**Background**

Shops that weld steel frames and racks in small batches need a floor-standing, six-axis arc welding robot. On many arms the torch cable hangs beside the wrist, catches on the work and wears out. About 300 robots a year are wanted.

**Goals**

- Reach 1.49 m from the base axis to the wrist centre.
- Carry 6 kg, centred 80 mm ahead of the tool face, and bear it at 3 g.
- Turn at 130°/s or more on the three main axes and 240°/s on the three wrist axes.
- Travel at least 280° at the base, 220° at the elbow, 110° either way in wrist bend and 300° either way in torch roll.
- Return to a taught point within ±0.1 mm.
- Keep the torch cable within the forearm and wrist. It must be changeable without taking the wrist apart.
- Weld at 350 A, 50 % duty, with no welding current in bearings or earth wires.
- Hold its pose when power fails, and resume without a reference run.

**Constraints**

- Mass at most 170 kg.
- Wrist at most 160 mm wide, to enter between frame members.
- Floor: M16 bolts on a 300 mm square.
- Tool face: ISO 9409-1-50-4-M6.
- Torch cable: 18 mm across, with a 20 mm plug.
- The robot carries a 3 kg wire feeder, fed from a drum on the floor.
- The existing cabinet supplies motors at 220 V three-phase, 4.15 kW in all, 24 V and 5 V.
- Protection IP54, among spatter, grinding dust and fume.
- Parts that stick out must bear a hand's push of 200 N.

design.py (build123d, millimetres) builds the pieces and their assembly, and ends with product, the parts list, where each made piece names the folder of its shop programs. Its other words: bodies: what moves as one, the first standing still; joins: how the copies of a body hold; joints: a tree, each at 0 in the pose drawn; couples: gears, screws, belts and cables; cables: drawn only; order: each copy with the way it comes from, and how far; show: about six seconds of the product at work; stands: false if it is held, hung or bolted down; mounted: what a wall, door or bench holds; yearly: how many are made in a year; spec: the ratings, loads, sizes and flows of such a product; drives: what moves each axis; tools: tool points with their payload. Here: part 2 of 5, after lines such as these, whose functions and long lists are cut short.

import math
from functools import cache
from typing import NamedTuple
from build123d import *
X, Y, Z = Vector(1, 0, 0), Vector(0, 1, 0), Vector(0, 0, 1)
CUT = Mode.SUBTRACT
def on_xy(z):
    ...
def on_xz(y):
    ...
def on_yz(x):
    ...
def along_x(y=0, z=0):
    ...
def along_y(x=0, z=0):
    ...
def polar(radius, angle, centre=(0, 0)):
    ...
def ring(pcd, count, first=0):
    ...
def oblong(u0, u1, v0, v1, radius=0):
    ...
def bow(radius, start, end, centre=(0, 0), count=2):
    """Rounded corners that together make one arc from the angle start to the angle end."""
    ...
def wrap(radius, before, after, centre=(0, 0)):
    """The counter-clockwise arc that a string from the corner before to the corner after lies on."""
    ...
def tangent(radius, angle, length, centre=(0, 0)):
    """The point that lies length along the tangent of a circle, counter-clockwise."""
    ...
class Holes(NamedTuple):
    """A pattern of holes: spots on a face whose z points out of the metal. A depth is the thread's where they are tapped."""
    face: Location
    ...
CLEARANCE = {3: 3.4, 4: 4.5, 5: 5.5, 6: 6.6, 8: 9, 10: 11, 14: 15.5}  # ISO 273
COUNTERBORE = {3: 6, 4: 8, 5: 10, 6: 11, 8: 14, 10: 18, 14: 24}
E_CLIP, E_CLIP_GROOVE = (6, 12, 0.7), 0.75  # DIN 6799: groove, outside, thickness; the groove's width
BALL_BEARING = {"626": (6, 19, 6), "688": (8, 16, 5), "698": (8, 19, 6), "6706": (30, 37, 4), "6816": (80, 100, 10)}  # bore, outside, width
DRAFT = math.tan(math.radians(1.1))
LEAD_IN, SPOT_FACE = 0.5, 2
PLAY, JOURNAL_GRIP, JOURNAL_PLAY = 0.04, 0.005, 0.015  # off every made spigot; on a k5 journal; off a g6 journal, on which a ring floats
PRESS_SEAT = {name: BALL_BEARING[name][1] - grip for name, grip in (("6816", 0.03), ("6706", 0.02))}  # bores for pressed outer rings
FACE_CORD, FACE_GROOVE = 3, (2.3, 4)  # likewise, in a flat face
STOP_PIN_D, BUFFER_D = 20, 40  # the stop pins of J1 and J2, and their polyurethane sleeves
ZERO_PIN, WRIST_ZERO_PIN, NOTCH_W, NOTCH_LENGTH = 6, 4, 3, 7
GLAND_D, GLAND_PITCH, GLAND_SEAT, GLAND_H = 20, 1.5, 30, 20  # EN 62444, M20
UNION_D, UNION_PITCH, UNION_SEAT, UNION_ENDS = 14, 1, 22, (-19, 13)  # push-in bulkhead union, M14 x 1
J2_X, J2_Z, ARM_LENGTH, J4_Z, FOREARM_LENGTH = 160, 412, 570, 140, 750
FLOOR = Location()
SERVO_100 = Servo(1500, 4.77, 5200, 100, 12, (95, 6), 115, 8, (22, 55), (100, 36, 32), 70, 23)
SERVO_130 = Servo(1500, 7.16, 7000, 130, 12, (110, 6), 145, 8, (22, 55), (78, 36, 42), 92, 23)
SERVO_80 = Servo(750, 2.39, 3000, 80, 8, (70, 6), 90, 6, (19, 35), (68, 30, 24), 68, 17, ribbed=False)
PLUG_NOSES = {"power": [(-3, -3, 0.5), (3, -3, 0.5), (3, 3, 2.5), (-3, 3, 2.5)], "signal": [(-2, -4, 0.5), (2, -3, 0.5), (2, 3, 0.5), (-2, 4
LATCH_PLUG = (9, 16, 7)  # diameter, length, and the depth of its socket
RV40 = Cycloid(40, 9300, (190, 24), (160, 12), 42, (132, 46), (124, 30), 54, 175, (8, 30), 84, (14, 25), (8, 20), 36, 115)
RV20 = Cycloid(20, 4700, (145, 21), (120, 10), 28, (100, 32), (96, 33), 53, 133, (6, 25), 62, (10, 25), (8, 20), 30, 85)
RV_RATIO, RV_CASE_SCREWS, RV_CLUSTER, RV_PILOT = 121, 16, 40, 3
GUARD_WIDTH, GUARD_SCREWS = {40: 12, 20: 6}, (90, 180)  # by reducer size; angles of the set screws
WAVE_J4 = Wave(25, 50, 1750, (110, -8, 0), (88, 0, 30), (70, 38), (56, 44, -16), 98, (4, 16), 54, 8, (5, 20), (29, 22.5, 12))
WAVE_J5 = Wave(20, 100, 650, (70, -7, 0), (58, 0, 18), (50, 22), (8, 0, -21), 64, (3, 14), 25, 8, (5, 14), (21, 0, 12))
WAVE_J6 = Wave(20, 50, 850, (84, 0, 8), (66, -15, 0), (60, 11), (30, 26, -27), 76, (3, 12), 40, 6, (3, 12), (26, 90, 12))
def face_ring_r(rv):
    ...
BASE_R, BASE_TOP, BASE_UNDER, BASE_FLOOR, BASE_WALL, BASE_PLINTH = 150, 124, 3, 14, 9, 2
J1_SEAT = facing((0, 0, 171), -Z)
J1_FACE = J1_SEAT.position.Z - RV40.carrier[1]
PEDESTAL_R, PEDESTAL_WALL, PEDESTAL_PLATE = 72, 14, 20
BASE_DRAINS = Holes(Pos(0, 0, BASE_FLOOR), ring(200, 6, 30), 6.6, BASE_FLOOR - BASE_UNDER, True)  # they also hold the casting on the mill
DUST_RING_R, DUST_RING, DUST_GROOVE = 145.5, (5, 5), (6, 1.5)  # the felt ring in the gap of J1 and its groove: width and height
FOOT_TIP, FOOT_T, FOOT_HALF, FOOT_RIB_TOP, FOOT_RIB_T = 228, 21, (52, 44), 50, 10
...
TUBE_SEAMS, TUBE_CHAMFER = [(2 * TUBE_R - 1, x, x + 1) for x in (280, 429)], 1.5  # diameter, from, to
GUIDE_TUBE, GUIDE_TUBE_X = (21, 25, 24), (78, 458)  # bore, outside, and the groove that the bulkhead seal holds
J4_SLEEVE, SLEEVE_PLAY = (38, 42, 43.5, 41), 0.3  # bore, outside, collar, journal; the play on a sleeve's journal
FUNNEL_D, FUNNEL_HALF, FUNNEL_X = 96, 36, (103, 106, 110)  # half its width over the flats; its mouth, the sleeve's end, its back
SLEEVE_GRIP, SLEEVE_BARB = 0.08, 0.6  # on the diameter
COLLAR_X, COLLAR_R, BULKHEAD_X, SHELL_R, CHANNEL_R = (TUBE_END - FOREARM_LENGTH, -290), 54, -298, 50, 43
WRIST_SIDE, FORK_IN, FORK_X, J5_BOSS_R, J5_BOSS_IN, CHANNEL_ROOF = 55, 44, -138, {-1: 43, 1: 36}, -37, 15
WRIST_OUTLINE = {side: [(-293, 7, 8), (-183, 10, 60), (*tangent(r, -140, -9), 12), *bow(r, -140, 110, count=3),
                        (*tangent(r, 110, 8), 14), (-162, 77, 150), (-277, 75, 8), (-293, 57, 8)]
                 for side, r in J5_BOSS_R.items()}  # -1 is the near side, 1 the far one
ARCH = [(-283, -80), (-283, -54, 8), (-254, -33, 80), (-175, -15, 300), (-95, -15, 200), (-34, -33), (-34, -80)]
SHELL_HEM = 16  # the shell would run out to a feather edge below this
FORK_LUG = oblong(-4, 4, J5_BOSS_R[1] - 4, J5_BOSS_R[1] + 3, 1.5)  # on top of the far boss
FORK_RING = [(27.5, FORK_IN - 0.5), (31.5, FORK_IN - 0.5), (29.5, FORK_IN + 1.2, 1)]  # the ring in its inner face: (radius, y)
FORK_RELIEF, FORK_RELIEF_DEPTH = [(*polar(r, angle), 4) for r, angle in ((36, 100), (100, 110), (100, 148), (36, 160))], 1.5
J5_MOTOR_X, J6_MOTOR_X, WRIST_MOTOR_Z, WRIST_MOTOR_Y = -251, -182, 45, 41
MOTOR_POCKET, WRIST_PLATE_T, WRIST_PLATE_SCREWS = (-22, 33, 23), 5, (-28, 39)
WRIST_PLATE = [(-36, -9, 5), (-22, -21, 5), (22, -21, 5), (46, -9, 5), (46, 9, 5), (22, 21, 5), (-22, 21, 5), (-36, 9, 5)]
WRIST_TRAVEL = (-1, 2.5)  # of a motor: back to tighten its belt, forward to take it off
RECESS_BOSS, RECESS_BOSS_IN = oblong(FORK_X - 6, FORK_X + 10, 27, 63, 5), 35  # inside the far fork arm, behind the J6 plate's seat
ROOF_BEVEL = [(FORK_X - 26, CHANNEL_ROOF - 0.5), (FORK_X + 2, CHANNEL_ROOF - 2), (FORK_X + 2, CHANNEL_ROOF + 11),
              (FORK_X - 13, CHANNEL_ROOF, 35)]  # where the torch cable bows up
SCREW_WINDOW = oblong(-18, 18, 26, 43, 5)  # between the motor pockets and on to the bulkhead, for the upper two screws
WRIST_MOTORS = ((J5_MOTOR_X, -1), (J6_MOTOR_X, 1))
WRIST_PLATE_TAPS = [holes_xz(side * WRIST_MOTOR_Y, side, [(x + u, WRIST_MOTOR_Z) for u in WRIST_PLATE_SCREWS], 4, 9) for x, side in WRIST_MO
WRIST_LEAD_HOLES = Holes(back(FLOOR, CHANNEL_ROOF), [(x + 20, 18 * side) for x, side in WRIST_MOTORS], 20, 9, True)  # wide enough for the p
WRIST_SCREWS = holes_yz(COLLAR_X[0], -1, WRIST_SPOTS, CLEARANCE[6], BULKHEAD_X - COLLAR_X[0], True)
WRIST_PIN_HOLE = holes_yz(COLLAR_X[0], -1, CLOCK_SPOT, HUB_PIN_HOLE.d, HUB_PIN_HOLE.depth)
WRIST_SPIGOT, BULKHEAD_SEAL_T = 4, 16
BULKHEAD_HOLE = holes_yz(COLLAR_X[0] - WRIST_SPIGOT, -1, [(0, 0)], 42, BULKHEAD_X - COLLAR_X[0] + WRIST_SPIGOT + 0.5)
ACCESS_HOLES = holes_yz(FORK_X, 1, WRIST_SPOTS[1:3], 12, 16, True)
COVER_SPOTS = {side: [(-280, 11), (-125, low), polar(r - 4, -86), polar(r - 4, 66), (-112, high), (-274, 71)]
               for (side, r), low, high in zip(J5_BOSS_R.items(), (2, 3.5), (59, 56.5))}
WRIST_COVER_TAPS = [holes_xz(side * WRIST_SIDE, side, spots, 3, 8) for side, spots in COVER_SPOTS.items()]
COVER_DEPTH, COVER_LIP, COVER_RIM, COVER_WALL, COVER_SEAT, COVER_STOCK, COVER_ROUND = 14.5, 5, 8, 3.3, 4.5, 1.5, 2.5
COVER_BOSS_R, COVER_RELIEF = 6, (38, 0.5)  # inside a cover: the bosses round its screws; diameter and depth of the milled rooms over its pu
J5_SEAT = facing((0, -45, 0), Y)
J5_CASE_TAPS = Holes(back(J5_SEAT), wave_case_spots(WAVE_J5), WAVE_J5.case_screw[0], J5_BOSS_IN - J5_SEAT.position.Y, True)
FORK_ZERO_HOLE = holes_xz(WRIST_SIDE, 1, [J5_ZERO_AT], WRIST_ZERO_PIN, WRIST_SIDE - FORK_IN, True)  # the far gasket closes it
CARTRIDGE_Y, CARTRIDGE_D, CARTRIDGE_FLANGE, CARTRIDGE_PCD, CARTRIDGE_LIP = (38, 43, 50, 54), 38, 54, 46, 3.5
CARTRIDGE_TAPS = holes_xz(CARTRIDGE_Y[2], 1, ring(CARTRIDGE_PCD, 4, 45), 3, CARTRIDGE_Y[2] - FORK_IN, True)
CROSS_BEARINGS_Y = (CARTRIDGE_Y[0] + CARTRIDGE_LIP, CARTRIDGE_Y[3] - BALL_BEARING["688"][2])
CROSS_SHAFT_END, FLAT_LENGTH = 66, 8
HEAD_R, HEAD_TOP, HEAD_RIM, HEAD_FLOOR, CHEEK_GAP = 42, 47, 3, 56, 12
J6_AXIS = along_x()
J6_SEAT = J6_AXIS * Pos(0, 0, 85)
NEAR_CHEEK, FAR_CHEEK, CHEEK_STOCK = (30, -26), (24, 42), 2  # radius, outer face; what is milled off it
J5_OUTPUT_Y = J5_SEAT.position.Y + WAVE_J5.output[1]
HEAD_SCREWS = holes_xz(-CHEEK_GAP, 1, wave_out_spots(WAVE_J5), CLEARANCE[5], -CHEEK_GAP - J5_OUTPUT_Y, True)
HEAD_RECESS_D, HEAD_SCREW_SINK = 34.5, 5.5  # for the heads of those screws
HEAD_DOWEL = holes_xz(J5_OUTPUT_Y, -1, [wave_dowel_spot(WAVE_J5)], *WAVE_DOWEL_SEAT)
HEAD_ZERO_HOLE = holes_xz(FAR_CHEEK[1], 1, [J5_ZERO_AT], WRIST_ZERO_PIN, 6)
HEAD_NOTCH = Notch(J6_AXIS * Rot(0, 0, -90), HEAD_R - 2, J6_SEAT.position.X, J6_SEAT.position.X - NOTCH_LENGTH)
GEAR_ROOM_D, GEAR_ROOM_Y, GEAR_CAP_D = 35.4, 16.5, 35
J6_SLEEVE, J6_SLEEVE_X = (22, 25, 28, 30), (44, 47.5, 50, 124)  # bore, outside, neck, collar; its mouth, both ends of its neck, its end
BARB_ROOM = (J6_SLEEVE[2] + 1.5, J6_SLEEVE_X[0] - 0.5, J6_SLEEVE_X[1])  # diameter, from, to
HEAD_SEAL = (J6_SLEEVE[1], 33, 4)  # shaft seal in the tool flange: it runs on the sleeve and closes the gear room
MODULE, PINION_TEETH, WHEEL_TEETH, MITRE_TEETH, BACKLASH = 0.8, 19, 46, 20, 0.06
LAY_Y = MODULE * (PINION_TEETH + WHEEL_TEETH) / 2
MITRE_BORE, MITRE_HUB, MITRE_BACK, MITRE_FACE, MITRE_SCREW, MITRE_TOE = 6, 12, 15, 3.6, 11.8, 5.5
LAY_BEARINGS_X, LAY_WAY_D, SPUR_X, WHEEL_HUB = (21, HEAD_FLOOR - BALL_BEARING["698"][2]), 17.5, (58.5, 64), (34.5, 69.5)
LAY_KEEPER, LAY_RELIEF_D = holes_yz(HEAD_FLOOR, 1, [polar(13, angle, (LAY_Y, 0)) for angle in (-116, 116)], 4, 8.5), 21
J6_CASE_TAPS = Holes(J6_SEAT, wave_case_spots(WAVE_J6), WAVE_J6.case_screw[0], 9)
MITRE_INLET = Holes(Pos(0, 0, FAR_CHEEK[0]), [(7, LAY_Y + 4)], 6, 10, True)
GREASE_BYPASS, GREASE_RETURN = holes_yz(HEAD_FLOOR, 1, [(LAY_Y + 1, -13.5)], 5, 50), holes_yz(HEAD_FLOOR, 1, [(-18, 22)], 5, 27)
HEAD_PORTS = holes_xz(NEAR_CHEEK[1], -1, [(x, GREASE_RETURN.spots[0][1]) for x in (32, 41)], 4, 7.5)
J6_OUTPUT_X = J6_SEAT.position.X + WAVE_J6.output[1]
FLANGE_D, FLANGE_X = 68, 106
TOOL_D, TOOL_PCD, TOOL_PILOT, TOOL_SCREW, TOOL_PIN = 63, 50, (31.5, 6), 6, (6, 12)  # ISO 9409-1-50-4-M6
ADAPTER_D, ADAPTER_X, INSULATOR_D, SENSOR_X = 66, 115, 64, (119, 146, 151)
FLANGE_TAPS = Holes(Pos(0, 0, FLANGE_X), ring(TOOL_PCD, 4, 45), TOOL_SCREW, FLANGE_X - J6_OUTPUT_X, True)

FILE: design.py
FLANGE_PIN, ADAPTER_PIN = (Holes(Pos(0, 0, top), [(TOOL_PCD / 2, 0)], TOOL_PIN[0], top - bottom, True)
                           for top, bottom in ((FLANGE_X, J6_OUTPUT_X), (ADAPTER_X, FLANGE_X)))
ADAPTER_SCREWS, ADAPTER_SINK = Holes(Pos(0, 0, ADAPTER_X), FLANGE_TAPS.spots, CLEARANCE[TOOL_SCREW], ADAPTER_X - FLANGE_X, True), 4
SENSOR_TAPS = Holes(Pos(0, 0, ADAPTER_X), ring(54, 4, 22.5), 4, ADAPTER_X - FLANGE_X, True)
SENSOR_BUSH, SENSOR_PILOT = (4.2, 6, 35, 9, 2), (32, 2.5)  # the bushes that insulate its screws: bore, outside, length, flange and its thickness
SENSOR_SCREWS = Holes(Pos(0, 0, SENSOR_X[0]), SENSOR_TAPS.spots, SENSOR_BUSH[1], SENSOR_X[0] - ADAPTER_X, True)
KEY_PIN = (4, 16)  # of ceramic: the sensor fits one way only, and stays insulated
ADAPTER_KEY = Holes(Pos(0, 0, ADAPTER_X), [(-27, 0)], KEY_PIN[0], ADAPTER_X - FLANGE_X, True)
INSULATOR_KEY = Holes(Pos(0, 0, SENSOR_X[0]), ADAPTER_KEY.spots, KEY_PIN[0] + 0.2, SENSOR_X[0] - ADAPTER_X, True)
SENSOR_R, HOLDER_X, NECK_D, NECK_X, NECK_BEND, NECK_RADIUS, NOZZLE = 33, (161, 178), 13, (192, 221), 26, 50, (29, 98)
# The torch cable ends in the plug of the torch's swivel, whose two slip rings carry the sensor's pair across J6; a lead goes on to the sensor's socket
SWIVEL, SWIVEL_X, SLIP_RINGS = (20, 14, 22), (128, 145, 174), (150, 155)  # diameters of the plug, its pin and the stub; the plug's start, the stub's, the pin's end
SENSOR_SOCKET, HOLDER_NECK_R = Pos(27, 0, SENSOR_X[2]), 15
TORCH_TIP = Pos(0, 0, NECK_X[1]) * Rot(NECK_BEND, 0, 0)

# ---------------------------------------------------------------- Features


def grown(corners, by):
    """The corners (u, v, radius) of an outline that lies by further out."""
    points = [Vector(c[0], c[1]) for c in corners]
    turn = math.copysign(1, sum(a.cross(b).Z for a, b in zip(points, points[1:] + points[:1])))
    moved = []
    for k, corner in enumerate(corners):
        a, b = (points[k] - points[k - 1]).normalized(), (points[(k + 1) % len(points)] - points[k]).normalized()
        point = points[k] + (a + b).cross(Z) * (turn * by / (1 + a.dot(b)))
        radius = corner[2] if len(corner) > 2 else 0
        moved.append((point.X, point.Y, radius and max(radius + by * math.copysign(1, a.cross(b).Z * turn), min(radius, 0.5))))
    return moved


def outline(corners, plane=Plane.XY, grow=0):
    """A sketch through corners (u, v) or (u, v, radius)."""
    corners, runs = grown(corners, grow), []
    points = [Vector(c[:2]) for c in corners]
    for k, (point, corner) in enumerate(zip(points, corners)):
        a, b = (points[k - 1] - point).normalized(), (points[(k + 1) % len(points)] - point).normalized()
        half, radius = math.radians(a.get_angle(b)) / 2, corner[2]
        reach = radius / math.tan(half)
        runs.append([point + a * reach, point + (a + b).normalized() * (radius / math.sin(half) - radius), point + b * reach] if radius else [point])
    with BuildSketch(plane) as sketch:
        with BuildLine():
            for before, run in zip(runs[-1:] + runs, runs):
                if (run[0] - before[-1]).length > 1e-5:
                    Line(before[-1], run[0])
                if len(run) > 1:
                    ThreePointArc(*run)
        make_face()
    return sketch.sketch


def prism(corners, on, start, end, mode=Mode.ADD):
    """Extrudes an outline between two parallel planes."""
    way = on(end).origin - on(start).origin
    extrude(outline(corners, on(start)), way.length, way.normalized(), mode=mode)


def drafted(corners, on, start, end, parting=0, edges=(0, 0), grow=0, mode=Mode.ADD):
    """A cast pad between two planes, at its size at start and widest toward the parting, with rounded ends."""
    stations = [start, parting, end] if (start - parting) * (end - parting) < 0 else [start, end]
    with BuildPart() as pad:
        loft([outline(corners, on(s), grow + DRAFT * (abs(start - parting) - abs(s - parting))) for s in stations], ruled=True)
        for station, radius in zip((start, end), edges):
            if radius:
                plane = on(station)
                fillet([e for e in pad.edges() if abs((e.center() - plane.origin).dot(plane.z_dir)) < 1e-4], radius)
    add(pad.part, mode=mode)


def blend(corners, on, foot, top):
    """The cove round the foot of a rib, as wide as it is high."""
    size = abs(top - foot)
    loft([outline(corners, on(foot + (top - foot) * up), size * out) for up, out in ((0, 1), (0.35, 0.35), (1, 0))])


def turned(profile, frame=FLOOR, mode=Mode.ADD):
    """Revolves a profile of (radius, station) corners about the z of a frame."""
    axis = Plane(frame)
    revolve(outline(profile, Plane(axis.origin, axis.x_dir, -axis.y_dir)), Axis(axis.origin, axis.z_dir), mode=mode)


def barrel(radius, start, end, frame=FLOOR, mode=Mode.ADD):
    with Locations(frame * Pos(0, 0, (start + end) / 2)):
        Cylinder(radius, abs(end - start), mode=mode)


def seat(d, mouth, bottom, frame=FLOOR, lead_in=LEAD_IN):
    """Cuts a bore with a lead-in at its mouth."""
    way = math.copysign(lead_in, bottom - mouth)
    turned([(0, mouth - way), (d / 2 + 2 * lead_in, mouth - way), (d / 2, mouth + way), (d / 2, bottom), (0, bottom)], frame, CUT)


def drilled(holes, d=None, depth=None, above=1):
    """Cuts the holes, or a counterbore of another diameter and depth over them."""
    depth = depth or holes.depth
    with Locations(holes.at(-depth)):
        Cylinder((d or holes.d) / 2, depth + above, align=(Align.CENTER, Align.CENTER, Align.MIN), mode=CUT)


def spot_faced(holes, d):
    with Locations(holes.at()):
        Cylinder(d / 2, 2 * SPOT_FACE + 2, align=(Align.CENTER, Align.CENTER, Align.MIN), mode=CUT)


def tapped(holes):
    """Cuts threads; a blind one is drilled three pitches deeper."""
    drilled(holes)
    if not holes.through:
        drilled(holes, holes.core, holes.depth + 3 * holes.lead)


def cut_notch(notch):
    with BuildSketch(Plane(notch.frame).offset(notch.start)) as slot:
        with Locations((notch.bottom + 2 * NOTCH_W, 0)):
            SlotOverall(4 * NOTCH_W, NOTCH_W)
    extrude(slot.sketch, notch.end - notch.start, mode=CUT)


def cut_face_groove(rv, frame):
    """For the O-ring between a link and the carrier of the reducer whose seat is frame."""
    (depth, width), r, face = FACE_GROOVE, face_ring_r(rv), rv.carrier[1]
    turned(oblong(r - width / 2, r + width / 2, face - 1, face + depth), frame, CUT)


def sink(screw):
    """Depth of the counterbore that hides a cap screw's head."""
    return screw + 0.5


def plate(corners, thickness, holes=(), slots=(), windows=()):
    """A flat piece with holes (spots, diameter), slots (spots, diameter, the piece's travel back and forth along x) and windows."""
    with BuildPart() as piece:
        with BuildSketch():
            add(outline(corners))
            for spots, d in holes:
                with Locations(spots):
                    Circle(d / 2, mode=CUT)
            for spots, d, (low, high) in slots:
                with Locations([(u - (low + high) / 2, v) for u, v in spots]):
                    SlotCenterToCenter(high - low, d, mode=CUT)
            for window in windows:
                add(outline(window), mode=CUT)
        extrude(amount=thickness)
    return piece.part


def spots_on(holes, plane):
    """Where holes lie in a plane's own coordinates."""
    return [(p.X, p.Y) for p in (plane.to_local_coords(place.position) for place in holes.at())]


def involute(teeth, steps=4):
    """One flank as (radius, half angle of the tooth), from root to tip."""
    pitch = MODULE * teeth / 2
    base, root, tip = pitch * math.cos(math.radians(20)), pitch - 1.25 * MODULE, pitch + MODULE
    unwound = lambda r: math.tan(math.acos(min(base / r, 1))) - math.acos(min(base / r, 1))
    half = (math.pi * MODULE / 2 - BACKLASH) / (2 * pitch) + unwound(pitch)
    return [(r, half - unwound(r)) for r in (root + (tip - root) * k / steps for k in range(steps + 1))]


def spur(teeth, plane):
    """The outline of a 20 degree spur gear with a tooth on +x."""
    flank = involute(teeth)
    with BuildSketch(plane) as sketch:
        with BuildLine():
            for k in range(teeth):
                rise, fall, after = ([polar(r, 360 * n / teeth + side * math.degrees(a)) for r, a in flank] for n, side in ((k, -1), (k, 1), (k + 1, -1)))
                Spline(rise)
                Line(rise[-1], fall[-1])
                Spline(fall)
                Line(fall[0], after[0])
        make_face()
    return sketch.sketch


def tooth_gap(pulley, angle=0):
    """The rounded corners of the gap at that angle, counter-clockwise: tip, root, tip, and the land up to the next gap."""
    (depth, root, tip), flare = GROOVE[pulley.pitch], GROOVE_FLARE
    centre = pulley.r - depth + root
    half = flare + math.degrees(math.asin((root + tip - centre * math.sin(math.radians(flare))) / (pulley.r - tip)))
    return [*bow(tip, angle - half, angle + 90 - flare, polar(pulley.r - tip, angle - half), 1),
            *bow(root, angle - 90 - flare, angle - 270 + flare, polar(centre, angle)),
            *bow(tip, angle - 90 + flare, angle + half, polar(pulley.r - tip, angle + half), 1),
            *bow(pulley.r, angle + half, angle + 360 / pulley.teeth - half, count=1)]


def cut_grooves(pulley, start, end):
    with BuildSketch(on_xy(start)) as gaps:
        Circle(pulley.r + 1)
        add(outline([corner for k in range(pulley.teeth) for corner in tooth_gap(pulley, 360 * k / pulley.teeth)]), mode=CUT)
    extrude(gaps.sketch, end - start, mode=CUT)


def cut_plug_socket(kind, place):
    extrude(outline(PLUG_NOSES[kind], Plane(place)), -LATCH_PLUG[2], mode=CUT)


# ---------------------------------------------------------------- Castings: an outer body less its cored rooms; stock lies on the faces to be machined


@cache
def base_body(stock=0):
    top, crown, flare = BASE_TOP + stock, J1_FACE + RV_PILOT + stock, DRAFT * BASE_TOP
    root, tip = FOOT_HALF
    with BuildPart() as foot:
        drafted([(130, -root), (FOOT_TIP - 14, -tip, 6), (FOOT_TIP, 13 - tip, 6), (FOOT_TIP, tip - 13, 6), (FOOT_TIP - 14, tip, 6), (130, root)],
                on_xy, -stock, FOOT_T, BASE_UNDER, (0, 2.5))
        for side in (-1, 1):
            sections = []
            for z, x, thick, inset in ((FOOT_T - 3, FOOT_TIP - 20, FOOT_RIB_T, 0), (FOOT_RIB_TOP, 144, FOOT_RIB_T - 3, 1)):
                heel, toe = root - 1.5, root - 1.5 - (x - 130) / 10
                rib = [(130, side * heel), (x, side * (toe - inset), 2), (x, side * (toe - thick), 2), (130, side * (heel - thick))]
                sections.append(outline(rib, on_xy(z), -0.6 * inset))
            loft(sections, ruled=True)
    with BuildPart() as body:
        turned([(0, BASE_UNDER), (BASE_R + flare + BASE_PLINTH, BASE_UNDER), (BASE_R + flare + BASE_PLINTH - 0.4, FOOT_T - 5, 4),
                (BASE_R + flare - 0.3, FOOT_T - 2, 3), (BASE_R, top), (0, top)])
        add([foot.part.rotate(Axis.Z, angle) for angle in FOOT_ANGLES])
        drafted(ZERO_RIB, on_xy, top, BASE_UNDER, BASE_UNDER)
        drafted(oblong(BOX_REAR - 35, -100, -BOX_HALF, BOX_HALF, 6), on_xy, BASE_UNDER, BOX_NECK, BASE_UNDER, (0, 4))
        drafted(oblong(BOX_REAR - 34, BOX_STEP, 0.5 - BOX_HALF, BOX_HALF - 0.5, 8), on_xy, BASE_UNDER + 1, BASE_TOP, BASE_UNDER, (0, 4))
        turned([(0, BASE_FLOOR), (BASE_R - BASE_WALL - 3, BASE_FLOOR, 6), (BASE_R - BASE_WALL, top + 1), (0, top + 1)], mode=CUT)
        turned([(0, BASE_UNDER), (PEDESTAL_R + 10, BASE_UNDER), (PEDESTAL_R + 10, BASE_FLOOR),
                (PEDESTAL_R + 3, BASE_FLOOR, 6), (PEDESTAL_R, crown), (0, crown)])
    return body.part


def pedestal_room():
    hollow, roof = PEDESTAL_R - PEDESTAL_WALL, J1_SCREWS.face.position.Z
    with BuildPart() as room:
        turned([(0, -30), (hollow + 5, -30), (hollow + 7, BASE_UNDER), (hollow + 3, roof, 6), (0, roof)])
    return room.part


@cache
def base_room(stock=0):
    """The cable tunnel from the connector panel into the drum."""
    with BuildPart() as room:
        prism(oblong(-110, 110, -10, 140), on_yz, BOX_REAR - 45, BOX_REAR - stock)
        prism(BOX_MOUTH, on_yz, BOX_REAR - 5, BOX_REAR + 16)
        prism(oblong(-90, 90, 13, 114, 8), on_yz, BOX_REAR + 16, BOX_STEP - 12)
        prism(oblong(-90, 90, 13, 101, 8), on_yz, BOX_STEP - 12, -BASE_R - 4)
        prism(oblong(-70, 70, BASE_FLOOR, 97), on_yz, -BASE_R - 4, -100)
        prism(oblong(-STOP_R - STOP_PIN[0], -120, -STOP_PIN[0], STOP_PIN[0], 18), on_xy, STOP_BOSS_Z, BOX_NECK, CUT)
        prism(EARTH_LEDGE, on_yz, BASE_EARTH.face.position.X - SPOT_FACE, BASE_EARTH.face.position.X + 14, CUT)
    return room.part


def make_base():
    with BuildPart() as base:
        add(base_body())
        add([base_room(), pedestal_room()], mode=CUT)
        seat(RV40.carrier[0], J1_FACE + RV_PILOT, J1_FACE)
        cut_face_groove(RV40, J1_SEAT)
        cut_notch(BASE_NOTCH)
        for holes in (ANCHORS, BASE_DRAINS, J1_SCREWS, J1_DOWEL, GREASE_WAY, STOP_HOLE):
            drilled(holes, above=4 * (holes is J1_DOWEL) or 1)
        drilled(ANCHORS, ANCHOR_SEAT, SPOT_FACE)
        drilled(LIFT_TAPS, LIFT_SEAT, SPOT_FACE)
        for holes in (J1_SCREWS, J1_GREASE):
            drilled(holes, COUNTERBORE[RV40.out_screw[0]], SPOT_FACE)
        turned(oblong(DUST_RING_R - DUST_GROOVE[0] / 2, DUST_RING_R + DUST_GROOVE[0] / 2, BASE_TOP - DUST_GROOVE[1], BASE_TOP + 1), mode=CUT)
        spot_faced(STOP_HOLE, BUFFER_D + 2)
        spot_faced(BASE_EARTH, EARTH_SEAT)
        for holes in (BASE_EARTH, BASE_LOOP_TAPS, PANEL_TAPS, LIFT_TAPS, J1_GREASE):
            tapped(holes)
    return base.part


def cycloid_room(rv, servo, frame, stock, front):
    """Adds the cored cavity for a reducer and the pilot of its motor."""
    cavity, pilot, floor = rv.spigot[0] / 2 - CAVITY_STEP, servo.pilot[0] / 2 - stock, -rv.tail[1] - 2
    turned([(0, front), (cavity, front), (cavity, floor, 5), (pilot, floor), (pilot, -rv.motor - 10), (0, -rv.motor - 10)], frame)


def cut_cycloid_seats(rv, servo, frame):
    seat(rv.spigot[0], 0, -rv.spigot[1] - 1, frame, 1)
    seat(servo.pilot[0], -rv.motor, -rv.tail[1], frame, 1)


@cache
def turret_body(stock=0):
    near, axis = J2_SEAT.position.Y - stock, along_y(J2_X, J2_Z)
    with BuildPart() as body:
        turned([(0, 90), (SKIRT_R, 100), (SKIRT_R, SKIRT_TOP - 2, 3), (DRUM_R, SKIRT_TOP + 3, 4),
                (DRUM_R - 1, SHOULDER_Z, 14), (66, DECK_Z + 2), (0, DECK_Z + 2)])
        drafted(STOP_LUG, on_xz, -STOP_LUG_HALF, STOP_LUG_HALF, edges=(3, 3))
        x, radius, top = LUG_BOSS
        turned([(0, top - 8), (radius, top - 8), (radius, top - 0.3, 1), (0, top)], Pos(x, 0, 0))
        drafted(DUCT_BODY, on_xz, DUCT_Y + 3, DUCT_FAR, edges=(0, 1.5))
        drafted(DUCT_FACE, on_xz, DUCT_Y - stock, DUCT_Y + 8, grow=-0.4)
        drafted(oblong(CONDUIT_AT[0] - 24, CONDUIT_AT[0] + 24, 305, CONDUIT_BOSS_TOP + SPOT_FACE, 4), on_xz, CONDUIT_AT[1] - 24, 0, edges=(2, 0))
        drafted(OUTLET_PAD, on_xz, OUTLET_TAP.face.position.Y, WELL_HALF - 5, edges=(2, 0))
        drafted(WELL, on_xz, -WELL_HALF, WELL_HALF, edges=(2, 2))
        drafted(BRACKET_PAD, on_xz, BRACKET_Y, WELL_HALF - 5)
        drafted(STAND, on_xz, STAND_NEAR, BOSS_FAR - 1, grow=0.5)
        turned([(0, near), (BOSS_R - 0.3, near), (BOSS_R, 0), (BOSS_R - DRAFT * BOSS_FAR, BOSS_FAR, 3), (0, BOSS_FAR)], axis)
        drafted(ZERO_LUG, on_xz, STAND_NEAR, ZERO_LUG_FAR)
        loft([outline(oblong(150, 172, 490, top, 2), on_xz(y), -0.02 * y) for y, top in ((10, 530), (42, 503))], ruled=True)
        drafted(STAND_RIB, on_xz, STAND_RIB_Y, 0, edges=(3, 0))
        blend(STAND_RIB, on_xz, STAND_NEAR + 0.5, STAND_NEAR - STAND_RIB_BLEND)
        drafted(RIB_GUSSET, on_xz, STAND_RIB_Y + 4, 0)
        drafted(BACK_LUG, on_xz, BACK_LUG_Y[0], 0, edges=(1.5, 0))
        drafted(BACK_LUG_ROOT, on_xz, STAND_NEAR, BACK_LUG_Y[1])
        loft([outline(oblong(70, reach, SHELF_Z - 5, SHELF_Z + 5, 3), on_xz(y), DRAFT * (y - DUCT_Y)) for y, reach in SHELF_REACH], ruled=True)
    return body.part

@cache
def turret_room(stock=0):
    """The J1 drum, the motor well and the cable duct."""
    inside, boss, seat_z, pad_z = DRUM_R - 1 - TURRET_WALL, RV40.flange[0] / 2 + 2, J1_SEAT.position.Z - stock, J1_SEAT.position.Z + RV40.motor + stock
    with BuildPart() as well:
        prism(oblong(-WELL_IN, WELL_IN, -WELL_IN, WELL_IN, 8), on_xy, DECK_Z - 2, 345)
        prism(oblong(-WELL_PAD, WELL_PAD, -WELL_PAD, WELL_PAD, WELL_PAD_CORNER), on_xy, DECK_Z - 3, pad_z, CUT)
    with BuildPart() as room:
        turned([(0, 80), (STOP_LUG_IN, 80), (STOP_LUG_IN, SKIRT_Z - stock), (SKIRT_R - 12, SKIRT_Z - stock), (SKIRT_R - 12, SKIRT_TOP - 13, 4), (inside, SKIRT_TOP - 7, 4),
                (inside, SHOULDER_Z - 7, 6), (boss, SHOULDER_Z + 3, 5), (boss, seat_z), (0, seat_z)])
        cycloid_room(RV40, SERVO_100, J1_SEAT, stock, 10)
        add(well.part)
        prism(DUCT_MOUTH, on_xz, DUCT_Y - 30, TURRET_BLOCK_AT[1])
        prism(DUCT_SHAFT, on_xz, DUCT_Y + 12, DUCT_FAR - 10)
        prism(oblong(-145, -48, DUCT_FLOOR, 240, 5), on_xz, DUCT_Y + 12, -90)
        prism(oblong(-105, -85, DUCT_FLOOR, SHOULDER_Z - 3), on_xz, -92, -78)
        prism(oblong(-80, -70, 227, 298), on_xz, DUCT_Y + 12, TURRET_BLOCK_AT[1] + 2)
        prism(oblong(69, 82, 228, 262, 4), on_xz, -100, STAND_NEAR - 4)
        for band in BANDS:
            gap, lug = ([(*tangent(r, band.top, band.way * along), radius) for r, along, radius in corners] for corners in (LOOP_GAP, LOOP_LUG))
            prism(gap, on_xy, SKIRT_Z - stock - 1, DUCT_FLOOR + 6)
            prism(lug, on_xy, LOOP_TOP, LOOP_TOP + LOOP_LUG_T, CUT)
    return room.part


@cache
def shoulder_room(stock=0):
    """The J2 cavity and the recess for its motor."""
    face = J2_SEAT.position.Y + RV40.motor + stock
    with BuildPart() as room:
        cycloid_room(RV40, SERVO_130, J2_SEAT, stock, 25)
        turned([(0, face), (MOTOR_RECESS_R - 3, face), (MOTOR_RECESS_R - 3, face - stock - 1), (MOTOR_RECESS_R, face - stock - 1), (MOTOR_RECESS_R, BOSS_FAR),
                (MOTOR_RECESS_R - 1, BOSS_FAR + 25), (0, BOSS_FAR + 25)], along_y(J2_X, J2_Z))
    return room.part


@cache
def stand_rooms():
    """The pocket in the front of the stand and the relief in its far side."""
    with BuildPart() as rooms:
        prism(STAND_POCKET, on_xz, 1, BOSS_FAR - 11)
        prism(STAND_RELIEF, on_xz, 3, BOSS_FAR + 25)
        barrel(BOSS_R + 0.5, -5, BOSS_FAR + 30, along_y(J2_X, J2_Z), CUT)
    return rooms.part


def make_turret():
    with BuildPart() as turret:
        add(turret_body())
        for room in (turret_room(), shoulder_room(), stand_rooms()):
            add(room, mode=CUT)
        cut_cycloid_seats(RV40, SERVO_100, J1_SEAT)
        cut_cycloid_seats(RV40, SERVO_130, J2_SEAT)
        for holes in (ZERO_HOLE, TURRET_VENTS):
            drilled(holes)
        cut_notch(SKIRT_NOTCH)
        drilled(OUTLET_TAP, OUTLET_TAP.core, OUTLET_WAY)
        prism(CONDUIT_FLAT, on_xz, DUCT_Y, CONDUIT_FLAT_END, CUT)
        tapped(CONDUIT_TAP)
        for holes in (TURRET_GLANDS, WELD_GLAND):
            spot_faced(holes, GLAND_SEAT)
            tapped(holes)
        for holes in (J1_CASE_TAPS, J1_MOTOR_TAPS, J2_CASE_TAPS, J2_MOTOR_TAPS, DUCT_TAPS, TURRET_BLOCK_TAPS, TRUNK_CLIP_TAP, TURRET_LOOP_TAPS,
                      BRACKET_TAPS, OUTLET_TAP, J2_OUTLET):
            tapped(holes)
    return turret.part


def arm_section(row, wall=0):
    z, half, bevel, crown, top = row
    side = half - 1.6 * DRAFT * (ARM_IN - bevel)
    return outline([(half, ARM_IN), (side, bevel, 14), (crown, top, 9), (-crown, top, 9), (-side, bevel, 14), (-half, ARM_IN)], on_xy(z), -wall)


@cache
def arm_body(stock=0):
    with BuildPart() as body:
        loft([arm_section(row) for row in ARM_ROWS])
        prism([(y, z, *radius) for z, y, *radius in ARM_CROWN], on_yz, -100, 100, Mode.INTERSECT)
        for z, radius in zip((0, ARM_LENGTH), HUB_R):
            face = ARM_FACE + RV_PILOT + stock
            turned([(0, face), (radius + 0.3, face), (radius + 0.5, ARM_IN), (radius - 0.4, HUB_RIM - 0.3, 1.5), (0, HUB_RIM - 0.3)], along_y(0, z))
        for corners, y in CLIP_BOSSES:
            drafted(corners, on_xz, y, y + 10)
        x, y, z = J3_BUFFER_AT
        drafted(oblong(x, x + 12, z - J3_BUFFER_PAD, z + J3_BUFFER_PAD, 2), on_xz, y - J3_BUFFER_PAD, ARM_IN, ARM_IN, grow=-DRAFT * J3_BUFFER_PAD)
    return body.part


def arm_dishes():
    """The outlines of the recesses in both hubs."""
    low, high = (radius - HUB_WALL for radius in HUB_R)
    ends = ([(low - 10, DISH_TOP[0], 18), (10 - low, DISH_TOP[0], 18)], [(3 - high, DISH_TOP[1], 8), (high - 3, DISH_TOP[1], 8)])
    return [[*wrap(radius, end[1], end[0], (0, z)), *end] for radius, end, z in zip((low, high), ends, (0, ARM_LENGTH))]


@cache
def arm_room():
    """The recesses of both hubs and the conduit's way between them."""
    with BuildPart() as channel:
        loft([arm_section(row, ARM_WALL) for row in ARM_ROWS])
        prism([(0, DISH_TOP[0] + HUB_WALL + 3), (-200, DISH_TOP[0] + HUB_WALL + 3), (-200, DISH_TOP[0]),
               (HUB_RIM + 4, DISH_TOP[0]), (HUB_RIM + 4, -1), (0, -1)], on_yz, -100, 100, CUT)
        prism([(HUB_RIM + 4, ARM_LENGTH + 1), (HUB_RIM + 4, DISH_TOP[1] + 12), (0, DISH_TOP[1] + 12), (0, ARM_LENGTH + 1)], on_yz, -100, 100, CUT)
        (radius, height), (x, _, z) = J2_PIN_BOSS, J2_PIN_HOLE.at()[0].position
        prism(oblong(x - radius, x + 2 * radius, z - radius, z + radius, radius - 1), on_xz, ARM_IN, ARM_IN - height, CUT)
    with BuildPart() as room:
        for dish in arm_dishes():
            drafted(dish, on_xz, HUB_FLOOR, HUB_RIM - 1, HUB_RIM - 1, (2, 0))
        add(channel.part)
        prism(BULKHEAD_WAY, on_xy, DISH_TOP[0] - 5, DISH_TOP[0] + 15)
        blend(grown(BULKHEAD_WAY, -0.2), on_xy, DISH_TOP[0] - 0.2, DISH_TOP[0] + WAY_FLARE)
    return room.part


def make_lower_arm():
    with BuildPart() as arm:
        add(arm_body())
        add(arm_room(), mode=CUT)
        for rv, frame, screws, dowel, grease in ((RV40, J2_ON_ARM, J2_SCREWS, J2_DOWEL, J2_GREASE), (RV20, J3_ON_ARM, J3_SCREWS, J3_DOWEL, J3_GREASE)):
            seat(rv.carrier[0], rv.carrier[1] - RV_PILOT, rv.carrier[1], frame)
            cut_face_groove(rv, frame)
            barrel(INLET_MOUTH[0] / 2, rv.carrier[1] - 1, rv.carrier[1] + INLET_MOUTH[1], frame, CUT)
            for holes in (screws, dowel):
                drilled(holes)
            drilled(screws, COUNTERBORE[rv.out_screw[0]], sink(rv.out_screw[0]))
            tapped(grease)
        for holes in (CORE_VENTS, ARM_ZERO_HOLES, J2_PIN_HOLE):
            drilled(holes)
        for holes in (J2_DISC_TAPS, J3_DISC_TAPS, J3_BUFFER_TAP, *CLIP_TAPS):
            tapped(holes)
    return arm.part


def wing_outline(radius, half, end, corner):
    """The belt case behind the elbow as (y, z): a drum about J4 with a wing for the motor."""
    corners = [(end, J4_Z - half, corner), (end, J4_Z + half, corner)]
    return [*wrap(radius, corners[1], corners[0], (0, J4_Z)), *corners]


@cache
def elbow_body(stock=0):
    motor = J3_Y + RV20.motor + stock
    with BuildPart() as body:
        turned([(0, J3_Y - stock), (J3_BOSS_R - 0.5, J3_Y - stock), (J3_BOSS_R, 0), (J3_BOSS_R - 0.4, LEG_FAR + 1, 3), (J3_PAD_R + 0.3, LEG_FAR + 1, 2),
                (J3_PAD_R, motor), (0, motor)], along_y())
        drafted(LEG, on_xz, LEG_NEAR, LEG_FAR)
        drafted(ZERO_EAR, on_xz, LEG_NEAR, 0)
        drafted(oblong(*PLATFORM_X, 55, PLATFORM_Z + stock + 1, 3), on_xz, LEG_NEAR + 1, LEG_FAR - 1)
        drafted(ELBOW_BOX, on_xz, LEG_NEAR - 1, ELBOW_FAR, edges=(0, 1.5), grow=0.3)
        drafted(BULGE, on_xz, ELBOW_SIDE - stock, 0)
        drafted(LEG_GUSSET, on_xz, -42, 0, edges=(1.5, 0))
        turned([(0, 66), *ELBOW_DRUM, *BARREL_BEAD, (BARREL_R, BAND_X - 2), (BAND_R, BAND_X), (BAND_R, MOUTH_X + 25), (0, MOUTH_X + 30)], J4_AXIS)
        for corners, height in BARREL_PADS:
            drafted(corners, on_xz, -height, -20, edges=(1, 0))
        drafted(BARREL_KEEL, on_xz, -12, 12)
        loft([outline(oblong(69 + DRAFT * y, WING_X - 3 - DRAFT * y, J4_Z - half, J4_Z + half, 4), on_xz(y))
              for y, half in ((0, WING_HALF + 17), (WING_END, WING_HALF))], ruled=True)
        drafted(oblong(WING_X - 12, WING_X + 2.5, J4_Z - WING_HALF + 0.5, J4_Z + WING_HALF - 0.5, 2), on_xz, WING_END - 0.5, 20)
    return body.part


@cache
def elbow_rooms(stock=0):
    """The J4 bore with the belt case, the J3 cavity, the slot in the leg and the cable chamber."""
    web, way, bore = J4_SEAT.position.X - stock, BELT_ROOM_R - stock, WAVE_J4.spigot[0] / 2 - stock
    with BuildPart() as forearm:
        turned([(0, 70), (way, 70), (way, web), (bore, web), (bore, J4_WEB_X),
                (BARREL_IN + 2, J4_WEB_X), (BARREL_IN + 2, J4_BEARING_X - 12), (BARREL_IN, J4_BEARING_X - 6), (BARREL_IN, MOUTH_X + stock),
                (70, MOUTH_X + stock), (70, MOUTH_X + 35), (0, MOUTH_X + 35)], J4_AXIS)
        prism([(20, J4_Z - WING_ROOM - 14), (WING_END - 8, J4_Z - WING_ROOM, 12), (WING_END - 8, J4_Z + WING_ROOM, 12), (20, J4_Z + WING_ROOM + 14)],
              on_yz, 70, WING_X - 9)
        prism(oblong(-70, WING_END + 5, PLATFORM_Z - 3, J4_Z + 70), on_yz, PLATFORM_X[1] + 2, ELBOW_REAR)
    with BuildPart() as j3:
        cycloid_room(RV20, SERVO_80, J3_SEAT, stock, 25)
    with BuildPart() as slot:
        prism(LEG_SLOT, on_xz, LEG_NEAR + 9, LEG_FAR - 10)
        barrel(J3_BOSS_R + 1, -30, 30, along_y(), CUT)
    with BuildPart() as chamber:
        prism(BULGE_ROOM, on_xz, ELBOW_SIDE - 25, LEG_NEAR - 8)
        prism(TUNNEL, on_xz, LEG_NEAR + 7, ELBOW_FAR - 10)
        prism(BULGE_WAY, on_xz, BULGE_STEP, 0)
        turned([(0, 66), *[(r + 0.5, x) for r, x in ELBOW_DRUM], (BARREL_R + 0.5, 200), (0, 200)], J4_AXIS, CUT)
        for place in ELBOW_BLOCK_TAPS.at():
            x, y, z = place.position
            prism(oblong(x - 7, 190, z - 7, z + 7 + 20 * (z > J4_Z), 3), on_xz, y, LEG_NEAR, CUT)
        prism(oblong(90, 190, 158, ELBOW_TOP + 3), on_xz, -62, 0, CUT)
    return forearm.part, j3.part, slot.part, chamber.part


def make_elbow_housing():
    with BuildPart() as elbow:
        add(elbow_body())
        for room in elbow_rooms():
            add(room, mode=CUT)
        prism(oblong(PLATFORM_X[0] - 5, PLATFORM_X[1] + 5, -30, 30), on_xy, PLATFORM_Z, PLATFORM_Z + 10, CUT)
        prism(oblong(J4_PLATE_STEP, WING_END + 5, J4_Z - 50, J4_Z + 50), on_yz, WING_X, WING_X + 6, CUT)
        barrel(WING_HOLE / 2, WING_X - 12, WING_X + 1, along_x(J4_MOTOR_Y, J4_Z), CUT)
        cut_cycloid_seats(RV20, SERVO_80, J3_SEAT)
        seat(WAVE_J4.spigot[0], 0, 20, J4_SEAT)
        seat(PRESS_SEAT["6816"], MOUTH_X, J4_BEARING_X, J4_AXIS, 1)
        for holes in (WRIST_WAY, EYE_RELIEF, ELBOW_ZERO_HOLE):
            drilled(holes)
        cut_notch(BAND_NOTCH)
        _, y, z = FOLD_BUFFER_AT
        prism(oblong(y - FOLD_SEAT_HALF, y + FOLD_SEAT_HALF, BULGE_Z - 5, z), on_yz, ELBOW_REAR, ELBOW_FRONT, CUT)
        spot_faced(ELBOW_GLANDS, GLAND_SEAT)
        spot_faced(GAS_OUTLET, UNION_SEAT)
        for holes in (J3_CASE_TAPS, J3_MOTOR_TAPS, J4_CASE_TAPS, J4_PLATE_TAPS, REAR_TAPS, BULGE_TAPS, ELBOW_BLOCK_TAPS, ELBOW_GLANDS, GAS_OUTLET, SHELF_TAPS,
                      J3_OUTLET, FOLD_BUFFER_TAP):
            tapped(holes)
    return elbow.part


@cache
def wrist_body(stock=0):
    rear = COLLAR_X[0] - WRIST_SPIGOT - stock
    with BuildPart() as body:
        turned([(0, rear - 2), (COLLAR_R, rear - 2), (COLLAR_R, COLLAR_X[1] + 1, 1), (SHELL_R, COLLAR_X[1] + 2, 1.5), (SHELL_R, -40), (0, -25)], along_x())
        drafted(oblong(rear, 50, -70, 70), on_xz, -60, 60, mode=Mode.INTERSECT)
        for side, corners in WRIST_OUTLINE.items():
            drafted(corners, on_xz, side * (WRIST_SIDE + stock), 0)
        drafted(FORK_LUG, on_xz, WRIST_SIDE - 2, 0)
    return body.part


def motor_pocket(x):
    rear, front, half = MOTOR_POCKET
    return oblong(x + rear, x + front, WRIST_MOTOR_Z - half, WRIST_MOTOR_Z + half - 1, 4)


@cache
def wrist_rooms(stock=0):
    """The arch with the fork and the torch cable's channel; the motor pockets."""
    boss = J5_BOSS_R[-1]
    with BuildPart() as channel:
        barrel(CHANNEL_R, BULKHEAD_X, FORK_X + 5, along_x())
        prism(oblong(-310, 0, CHANNEL_ROOF, 60), on_xz, -60, 60, CUT)
    with BuildPart() as hem:
        prism(oblong(FORK_X, -30, -60, -SHELL_HEM), on_xz, -SHELL_R - 2, SHELL_R + 2)
        for side, corners in WRIST_OUTLINE.items():
            drafted(corners, on_xz, side * (WRIST_SIDE + stock), 0, mode=CUT)
    with BuildPart() as fork:
        drafted(oblong(FORK_X, 70, -70, 95, 6), on_xz, -FORK_IN, FORK_IN, grow=-DRAFT * FORK_IN)
        drafted(FORK_RELIEF, on_xz, -FORK_IN - FORK_RELIEF_DEPTH, 0)
        turned([(0, -60), (boss + 1.5, -60), (boss + 1.5, -FORK_IN - 1), (boss - 0.5, J5_BOSS_IN, 2), (0, J5_BOSS_IN)], along_y(), CUT)
        prism(RECESS_BOSS, on_xz, RECESS_BOSS_IN, WRIST_SIDE, CUT)
        add([channel.part, hem.part])
        prism(ROOF_BEVEL, on_xz, -25, 25)
        turned(FORK_RING, along_y())
        drafted(ARCH, on_xz, -62, 62, grow=-0.7)
        barrel(WAVE_J5.spigot[0] / 2 - 3, -75, 0, along_y())
        barrel(CARTRIDGE_D / 2 - 3, 0, 75, along_y())
    with BuildPart() as pockets:
        for x, _ in WRIST_MOTORS:
            prism(motor_pocket(x), on_xz, -75, 75)
        prism(SCREW_WINDOW, on_yz, BULKHEAD_X, J6_MOTOR_X)
    return fork.part, pockets.part


def wrist_recess(x):
    """The milled seat of a motor plate, with room to slide."""
    return grown([(x + u + WRIST_TRAVEL[u > 0], WRIST_MOTOR_Z + v, radius) for u, v, radius in WRIST_PLATE], 0.5)


def make_wrist_body():
    with BuildPart() as wrist:
        add(wrist_body())
        for room in wrist_rooms():
            add(room, mode=CUT)
        spigot, end = (TUBE_PILOT - TUBE_PLAY) / 2, COLLAR_X[0] - WRIST_SPIGOT
        turned([(0, end - 5), (60, end - 5), (60, COLLAR_X[0]), (spigot, COLLAR_X[0]), (spigot, end + LEAD_IN), (spigot - LEAD_IN, end), (0, end)],
               along_x(), CUT)
        seat(BULKHEAD_HOLE.d, 0, -BULKHEAD_HOLE.depth, BULKHEAD_HOLE.face)
        barrel(WAVE_J5.flange[0] / 2 + 0.3, -WRIST_SIDE - 1, J5_SEAT.position.Y, along_y(), CUT)
        seat(WAVE_J5.spigot[0], 0, 15, J5_SEAT)
        barrel(CARTRIDGE_FLANGE / 2 + 0.5, CARTRIDGE_Y[2], WRIST_SIDE + 1, along_y(), CUT)
        seat(CARTRIDGE_D, CARTRIDGE_Y[2], FORK_IN - 2, along_y())
        for x, side in WRIST_MOTORS:
            prism(wrist_recess(x), on_xz, side * WRIST_MOTOR_Y, side * (WRIST_SIDE + 1), CUT)
        for holes in (WRIST_SCREWS, WRIST_PIN_HOLE, ACCESS_HOLES, WRIST_LEAD_HOLES, FORK_ZERO_HOLE):
            drilled(holes)
        for holes in (J5_CASE_TAPS, CARTRIDGE_TAPS, *WRIST_PLATE_TAPS, *WRIST_COVER_TAPS):
            tapped(holes)
    return wrist.part


@cache
def head_body(stock=0):
    end, parting = J6_SEAT.position.X + stock, HEAD_TOP + HEAD_RIM
    with BuildPart() as body:
        turned([(0, HEAD_TOP), (HEAD_R + 0.7, HEAD_TOP, HEAD_RIM), (HEAD_R, end), (0, end)], J6_AXIS)
        for (radius, face), side in ((NEAR_CHEEK, -1), (FAR_CHEEK, 1)):
            with BuildPart(mode=Mode.PRIVATE) as cheek:
                prism([(parting, -radius - 1.3), (parting, radius + 1.3), *bow(radius, 91.5, 268.5)], on_xz, side * 5, side * 50)
                taper, outer = DRAFT * (parting + 35), face + side * CHEEK_STOCK
                prism([(parting, side * CHEEK_GAP), (parting, outer + side * taper), (-35, outer), (-35, side * (CHEEK_GAP + taper))],
                      on_xy, -40, 40, Mode.INTERSECT)
            add(cheek.part)
        cavity = WAVE_J6.spigot[0] / 2 - 2.5
        turned([(0, HEAD_FLOOR + stock), (cavity - 1, HEAD_FLOOR + stock, 3), (cavity, end + 1), (0, end + 1)], J6_AXIS, CUT)
    return body.part

def make_wrist_head():
    with BuildPart() as head:
        add(head_body())
        cut_notch(HEAD_NOTCH)
        for (_, face), side in ((NEAR_CHEEK, -1), (FAR_CHEEK, 1)):
            prism(oblong(-40, HEAD_TOP + (side > 0) * 45, -40, 40), on_xz, face, side * 60, CUT)
        seat(WAVE_J6.spigot[0], J6_SEAT.position.X, HEAD_FLOOR, J6_AXIS)
        barrel(BARB_ROOM[0] / 2, *BARB_ROOM[1:], J6_AXIS, CUT)
        barrel(J6_SLEEVE[2] / 2, *J6_SLEEVE_X[1:3], J6_AXIS, CUT)
        seat(J6_SLEEVE[3], HEAD_FLOOR, J6_SLEEVE_X[2], J6_AXIS)
        seat(BALL_BEARING["698"][1], HEAD_FLOOR, LAY_BEARINGS_X[0], along_x(LAY_Y))
        barrel(LAY_RELIEF_D / 2, HEAD_FLOOR, J6_SEAT.position.X, along_x(LAY_Y), CUT)
        barrel(LAY_WAY_D / 2, 0, LAY_BEARINGS_X[0], along_x(LAY_Y), CUT)
        seat(WAVE_J5.output[0], NEAR_CHEEK[1], J5_OUTPUT_Y, along_y())
        seat(PRESS_SEAT["6706"], FAR_CHEEK[1], CARTRIDGE_Y[0], along_y())
        barrel(GEAR_ROOM_D / 2, GEAR_ROOM_Y, FAR_CHEEK[1], along_y(), CUT)
        barrel(GEAR_CAP_D / 2, 0, FAR_CHEEK[1], along_y(), CUT)
        barrel(HEAD_RECESS_D / 2, -CHEEK_GAP - HEAD_SCREW_SINK, 0, along_y(), CUT)
        for holes in (HEAD_SCREWS, HEAD_DOWEL, HEAD_ZERO_HOLE, GREASE_BYPASS, GREASE_RETURN):
            drilled(holes)
        for holes in (J6_CASE_TAPS, LAY_KEEPER, HEAD_PORTS, MITRE_INLET):
            tapped(holes)
    return head.part


def seen_from(side, corners):
    """A wrist outline as it looks from outside on that side."""
    return [(x, -side * z, *radius) for x, z, *radius in corners]


def wrist_cover_body(side, stock=0):
    """z = 0 is the joint face."""
    with BuildPart() as body:
        for tier in (((-stock, 0.1), (COVER_LIP, -0.1)), ((COVER_LIP, -1.5), (COVER_DEPTH, -5))):
            loft([outline(seen_from(side, WRIST_OUTLINE[side]), on_xy(z), grow) for z, grow in tier], ruled=True)
        fillet(body.edges().group_by(Axis.Z)[-1], COVER_ROUND)
    return body.part


def wrist_cover_room(side):
    with BuildPart() as room:
        drafted(seen_from(side, WRIST_OUTLINE[side]), on_xy, COVER_DEPTH - COVER_WALL, -10, -COVER_STOCK, grow=-COVER_RIM - 0.3)
        for u, v in cover_screw_holes(side).spots:
            turned([(0, -COVER_STOCK), (COVER_BOSS_R, -COVER_STOCK), (COVER_BOSS_R + DRAFT * COVER_DEPTH, COVER_DEPTH), (0, COVER_DEPTH)], Pos(u, v), CUT)
    return room.part


def cover_screw_holes(side):
    return Holes(Pos(0, 0, COVER_DEPTH), seen_from(side, COVER_SPOTS[side]), CLEARANCE[3], COVER_DEPTH, True)


def cover_pulley_spots(side):
    return seen_from(side, [(0, 0), *[(x, WRIST_MOTOR_Z) for x, own in WRIST_MOTORS if own == side]])


def wrist_cover(side):
    with BuildPart() as cover:
        add(wrist_cover_body(side))
        add(wrist_cover_room(side), mode=CUT)
        for u, v in cover_pulley_spots(side):
            barrel(COVER_RELIEF[0] / 2, COVER_LIP, COVER_DEPTH - COVER_WALL + COVER_RELIEF[1], Pos(u, v), CUT)
        drilled(cover_screw_holes(side))
        drilled(cover_screw_holes(side), COUNTERBORE[3], COVER_DEPTH - COVER_SEAT)
    return cover.part


def make_near_wrist_cover():
    return wrist_cover(-1)


def make_far_wrist_cover():
    return wrist_cover(1)


# ---------------------------------------------------------------- Turned pieces: the profile from the rear end along the outside, then the bore likewise


def stepped(steps, inside=False):
    """A profile through steps (diameter, from, to), with a lead-in on every corner that stands out; a step may end in its own size of lead-in."""
    points, way = [], -1 if inside else 1
    for k, (d, start, end, *lead_in) in enumerate(steps):
        before, after = (steps[n][0] if 0 <= n < len(steps) else -way * 1e3 for n in (k - 1, k + 1))
        r, size = d / 2, lead_in[0] if lead_in else min(LEAD_IN, (end - start) / 3)
        first, last = (way * (d - other) > 3 * size for other in (before, after))
        points += [(r - way * size, start), (r, start + size)] if first else [(r, start)]
        points += [(r, end - size), (r - way * size, end)] if last else [(r, end)]
    return points


def spindle(outside, bore=()):
    """Revolves a turned piece from its steps."""
    inner = stepped(bore, True)[::-1] if bore else [(0, outside[-1][2]), (0, outside[0][1])]
    turned(stepped(outside) + inner)


# The reducers' own bearings locate J4 and J5, so the inner rings of the 6816 and the 6706 float, 1 mm off the shoulders beside them
JOURNAL, SEAL_LAND, HUB_SHOULDER = BALL_BEARING["6816"][0], SEAL_SIZE[0], J4_BEARING_X + BALL_BEARING["6816"][2] + 1
HUB_STEPS = ([(JOURNAL - 1, J4_OUTPUT_X - 2, J4_BEARING_X - 1), (JOURNAL - JOURNAL_PLAY, J4_BEARING_X - 1, HUB_SHOULDER),
              (SEAL_LAND, HUB_SHOULDER, HUB_FLANGE_X[0]), (2 * BAND_R - 2, *HUB_FLANGE_X),
              (TUBE_BORE - TUBE_PLAY, HUB_FLANGE_X[1], HUB_FLANGE_X[1] + 4)],
             [(WAVE_J4.output[0], J4_OUTPUT_X - 2, J4_OUTPUT_X), (J4_SLEEVE[3] + SLEEVE_PLAY, J4_OUTPUT_X, J4_OUTPUT_X + HUB_WALL_T),
              (HUB_BORE, J4_OUTPUT_X + HUB_WALL_T, HUB_FLANGE_X[1] + 4)])
TUBE_STEPS = ([(2 * TUBE_R, HUB_FLANGE_X[1], TUBE_END, TUBE_CHAMFER)],
              [(TUBE_BORE, HUB_FLANGE_X[1], TUBE_END - TUBE_WEB), (TUBE_PILOT, TUBE_END - TUBE_WEB, TUBE_END)])
PULLEY_STEPS = ([(2 * J4_LARGE.r, *J4_PULLEY_X[:2]), (WAVE_J4.shaft[0] + 4, *J4_PULLEY_X[1:])],
                [(J4_PULLEY_RECESS[0], J4_PULLEY_X[0], J4_PULLEY_RECESS[1]), (WAVE_J4.shaft[1], J4_PULLEY_RECESS[1], J4_INPUT_X, 0.3),
                 (WAVE_J4.shaft[0], J4_INPUT_X, J4_PULLEY_X[2])])
CARTRIDGE_STEPS = ([(BALL_BEARING["6706"][0] - JOURNAL_PLAY, *CARTRIDGE_Y[:2]), (CARTRIDGE_D - PLAY, *CARTRIDGE_Y[1:3]), (CARTRIDGE_FLANGE, *CARTRIDGE_Y[2:])],
                   [(14, CARTRIDGE_Y[0], CROSS_BEARINGS_Y[0]), (BALL_BEARING["688"][1], CROSS_BEARINGS_Y[0], CARTRIDGE_Y[3])])
CROSS_COLLAR = (CROSS_BEARINGS_Y[0] + BALL_BEARING["688"][2], CROSS_BEARINGS_Y[1])
SMALL_JOURNAL, LARGE_JOURNAL = (BALL_BEARING[name][0] + JOURNAL_GRIP for name in ("626", "688"))
CROSS_STEPS = ([(MITRE_BORE - 0.02, LAY_Y + MITRE_TOE, CROSS_BEARINGS_Y[0]), (LARGE_JOURNAL, CROSS_BEARINGS_Y[0], CROSS_COLLAR[0]),
                (10, *CROSS_COLLAR), (LARGE_JOURNAL, CROSS_COLLAR[1], CROSS_SHAFT_END)], [])
LAY_SHOULDER = LAY_BEARINGS_X[0] + BALL_BEARING["626"][2]
LAY_STEPS = ([(SMALL_JOURNAL, MITRE_TOE, LAY_SHOULDER), (LARGE_JOURNAL, LAY_SHOULDER, HEAD_FLOOR), (10.5, HEAD_FLOOR, SPUR_X[0] - 0.5),
              (MODULE * (PINION_TEETH + 2), SPUR_X[0] - 0.5, SPUR_X[1] + 0.5)], [])
LAY_FLAT = (MITRE_BORE, MITRE_TOE - 1, MITRE_TOE + FLAT_LENGTH + 1)  # diameter, from, to
LAY_GROOVE = (E_CLIP[0], LAY_BEARINGS_X[1] - E_CLIP_GROOVE, LAY_BEARINGS_X[1])  # its clip takes the mitre gear's thrust
CROSS_FLATS = [(MITRE_BORE, LAY_Y + LAY_FLAT[1], LAY_Y + LAY_FLAT[2]), (8, CROSS_SHAFT_END - FLAT_LENGTH, CROSS_SHAFT_END + 1)]
WHEEL_STEPS = ([(MODULE * (WHEEL_TEETH + 2), *SPUR_X), (WHEEL_HUB[0], SPUR_X[1], WHEEL_HUB[1])], [(WAVE_J6.shaft[0], SPUR_X[0], WHEEL_HUB[1])])
PILOT_FLOOR, SLEEVE_WAY_D = FLANGE_X - TOOL_PILOT[1], J6_SLEEVE[1] + SLEEVE_PLAY  # adapter and insulator steady the end of the head's sleeve
FLANGE_STEPS = ([(FLANGE_D, J6_OUTPUT_X - 2, PILOT_FLOOR), (TOOL_D - PLAY / 2, PILOT_FLOOR, FLANGE_X)],
                [(WAVE_J6.output[0], J6_OUTPUT_X - 2, J6_OUTPUT_X), (HEAD_SEAL[1], J6_OUTPUT_X, PILOT_FLOOR), (TOOL_PILOT[0], PILOT_FLOOR, FLANGE_X)])
ADAPTER_STEPS = ([(TOOL_PILOT[0] - PLAY, FLANGE_X - 4, FLANGE_X), (ADAPTER_D, FLANGE_X, ADAPTER_X)],
                 [(SLEEVE_WAY_D, FLANGE_X - 4, ADAPTER_X - SENSOR_PILOT[1]), (SENSOR_PILOT[0], ADAPTER_X - SENSOR_PILOT[1], ADAPTER_X)])
INSULATOR_STEPS = ([(SENSOR_PILOT[0] - PLAY, ADAPTER_X - 2, ADAPTER_X), (INSULATOR_D, ADAPTER_X, SENSOR_X[0]),
                    (SENSOR_PILOT[0] - PLAY, SENSOR_X[0], SENSOR_X[0] + 2)], [(SLEEVE_WAY_D, ADAPTER_X - 2, SENSOR_X[0] + 2)])


def guard_steps(rv):
    """A ring on a reducer's nose that hides its screws."""
    span = rv.flange[1], rv.flange[1] + GUARD_WIDTH[rv.size]
    return [(rv.flange[0] - 2, *span)], [(rv.spigot[0] + 0.2, *span)]


def guard_taps(rv):
    [(outside, start, end)], [(bore, _, _)] = guard_steps(rv)
    return [Holes(Rot(0, 0, angle) * along_x(0, (start + end) / 2) * Pos(0, 0, outside / 2), [(0, 0)], 3, (outside - bore) / 2 + 0.5, True)
            for angle in GUARD_SCREWS]


def guard_ring(rv):
    with BuildPart() as guard:
        spindle(*guard_steps(rv))
        for holes in guard_taps(rv):
            tapped(holes)
    return guard.part


def make_shoulder_guard_ring():
    return guard_ring(RV40)


def make_elbow_guard_ring():
    return guard_ring(RV20)


# Pressed into the funnel, and shut in by its collar behind the hub's wall
SLEEVE_COLLAR, SLEEVE_END = (J4_OUTPUT_X - 6, J4_OUTPUT_X - 1), J4_OUTPUT_X + 2 * HUB_WALL_T
J4_SLEEVE_STEPS = ([(J4_SLEEVE[1], FUNNEL_X[1], SLEEVE_COLLAR[0], 0.3), (J4_SLEEVE[2], *SLEEVE_COLLAR, 0.2), (J4_SLEEVE[3], SLEEVE_COLLAR[1], SLEEVE_END, 0.3)],
                   [(J4_SLEEVE[0], FUNNEL_X[1], SLEEVE_END)])
FUNNEL_STEPS = ([(FUNNEL_D, FUNNEL_X[0], FUNNEL_X[2])], [(J4_SLEEVE[0], *FUNNEL_X[:2], 2), (J4_SLEEVE[1] - SLEEVE_GRIP, *FUNNEL_X[1:])])
GUIDE_TUBE_STEPS = ([(GUIDE_TUBE[1], *GUIDE_TUBE_X)], [(GUIDE_TUBE[0], *GUIDE_TUBE_X, 0.8)])
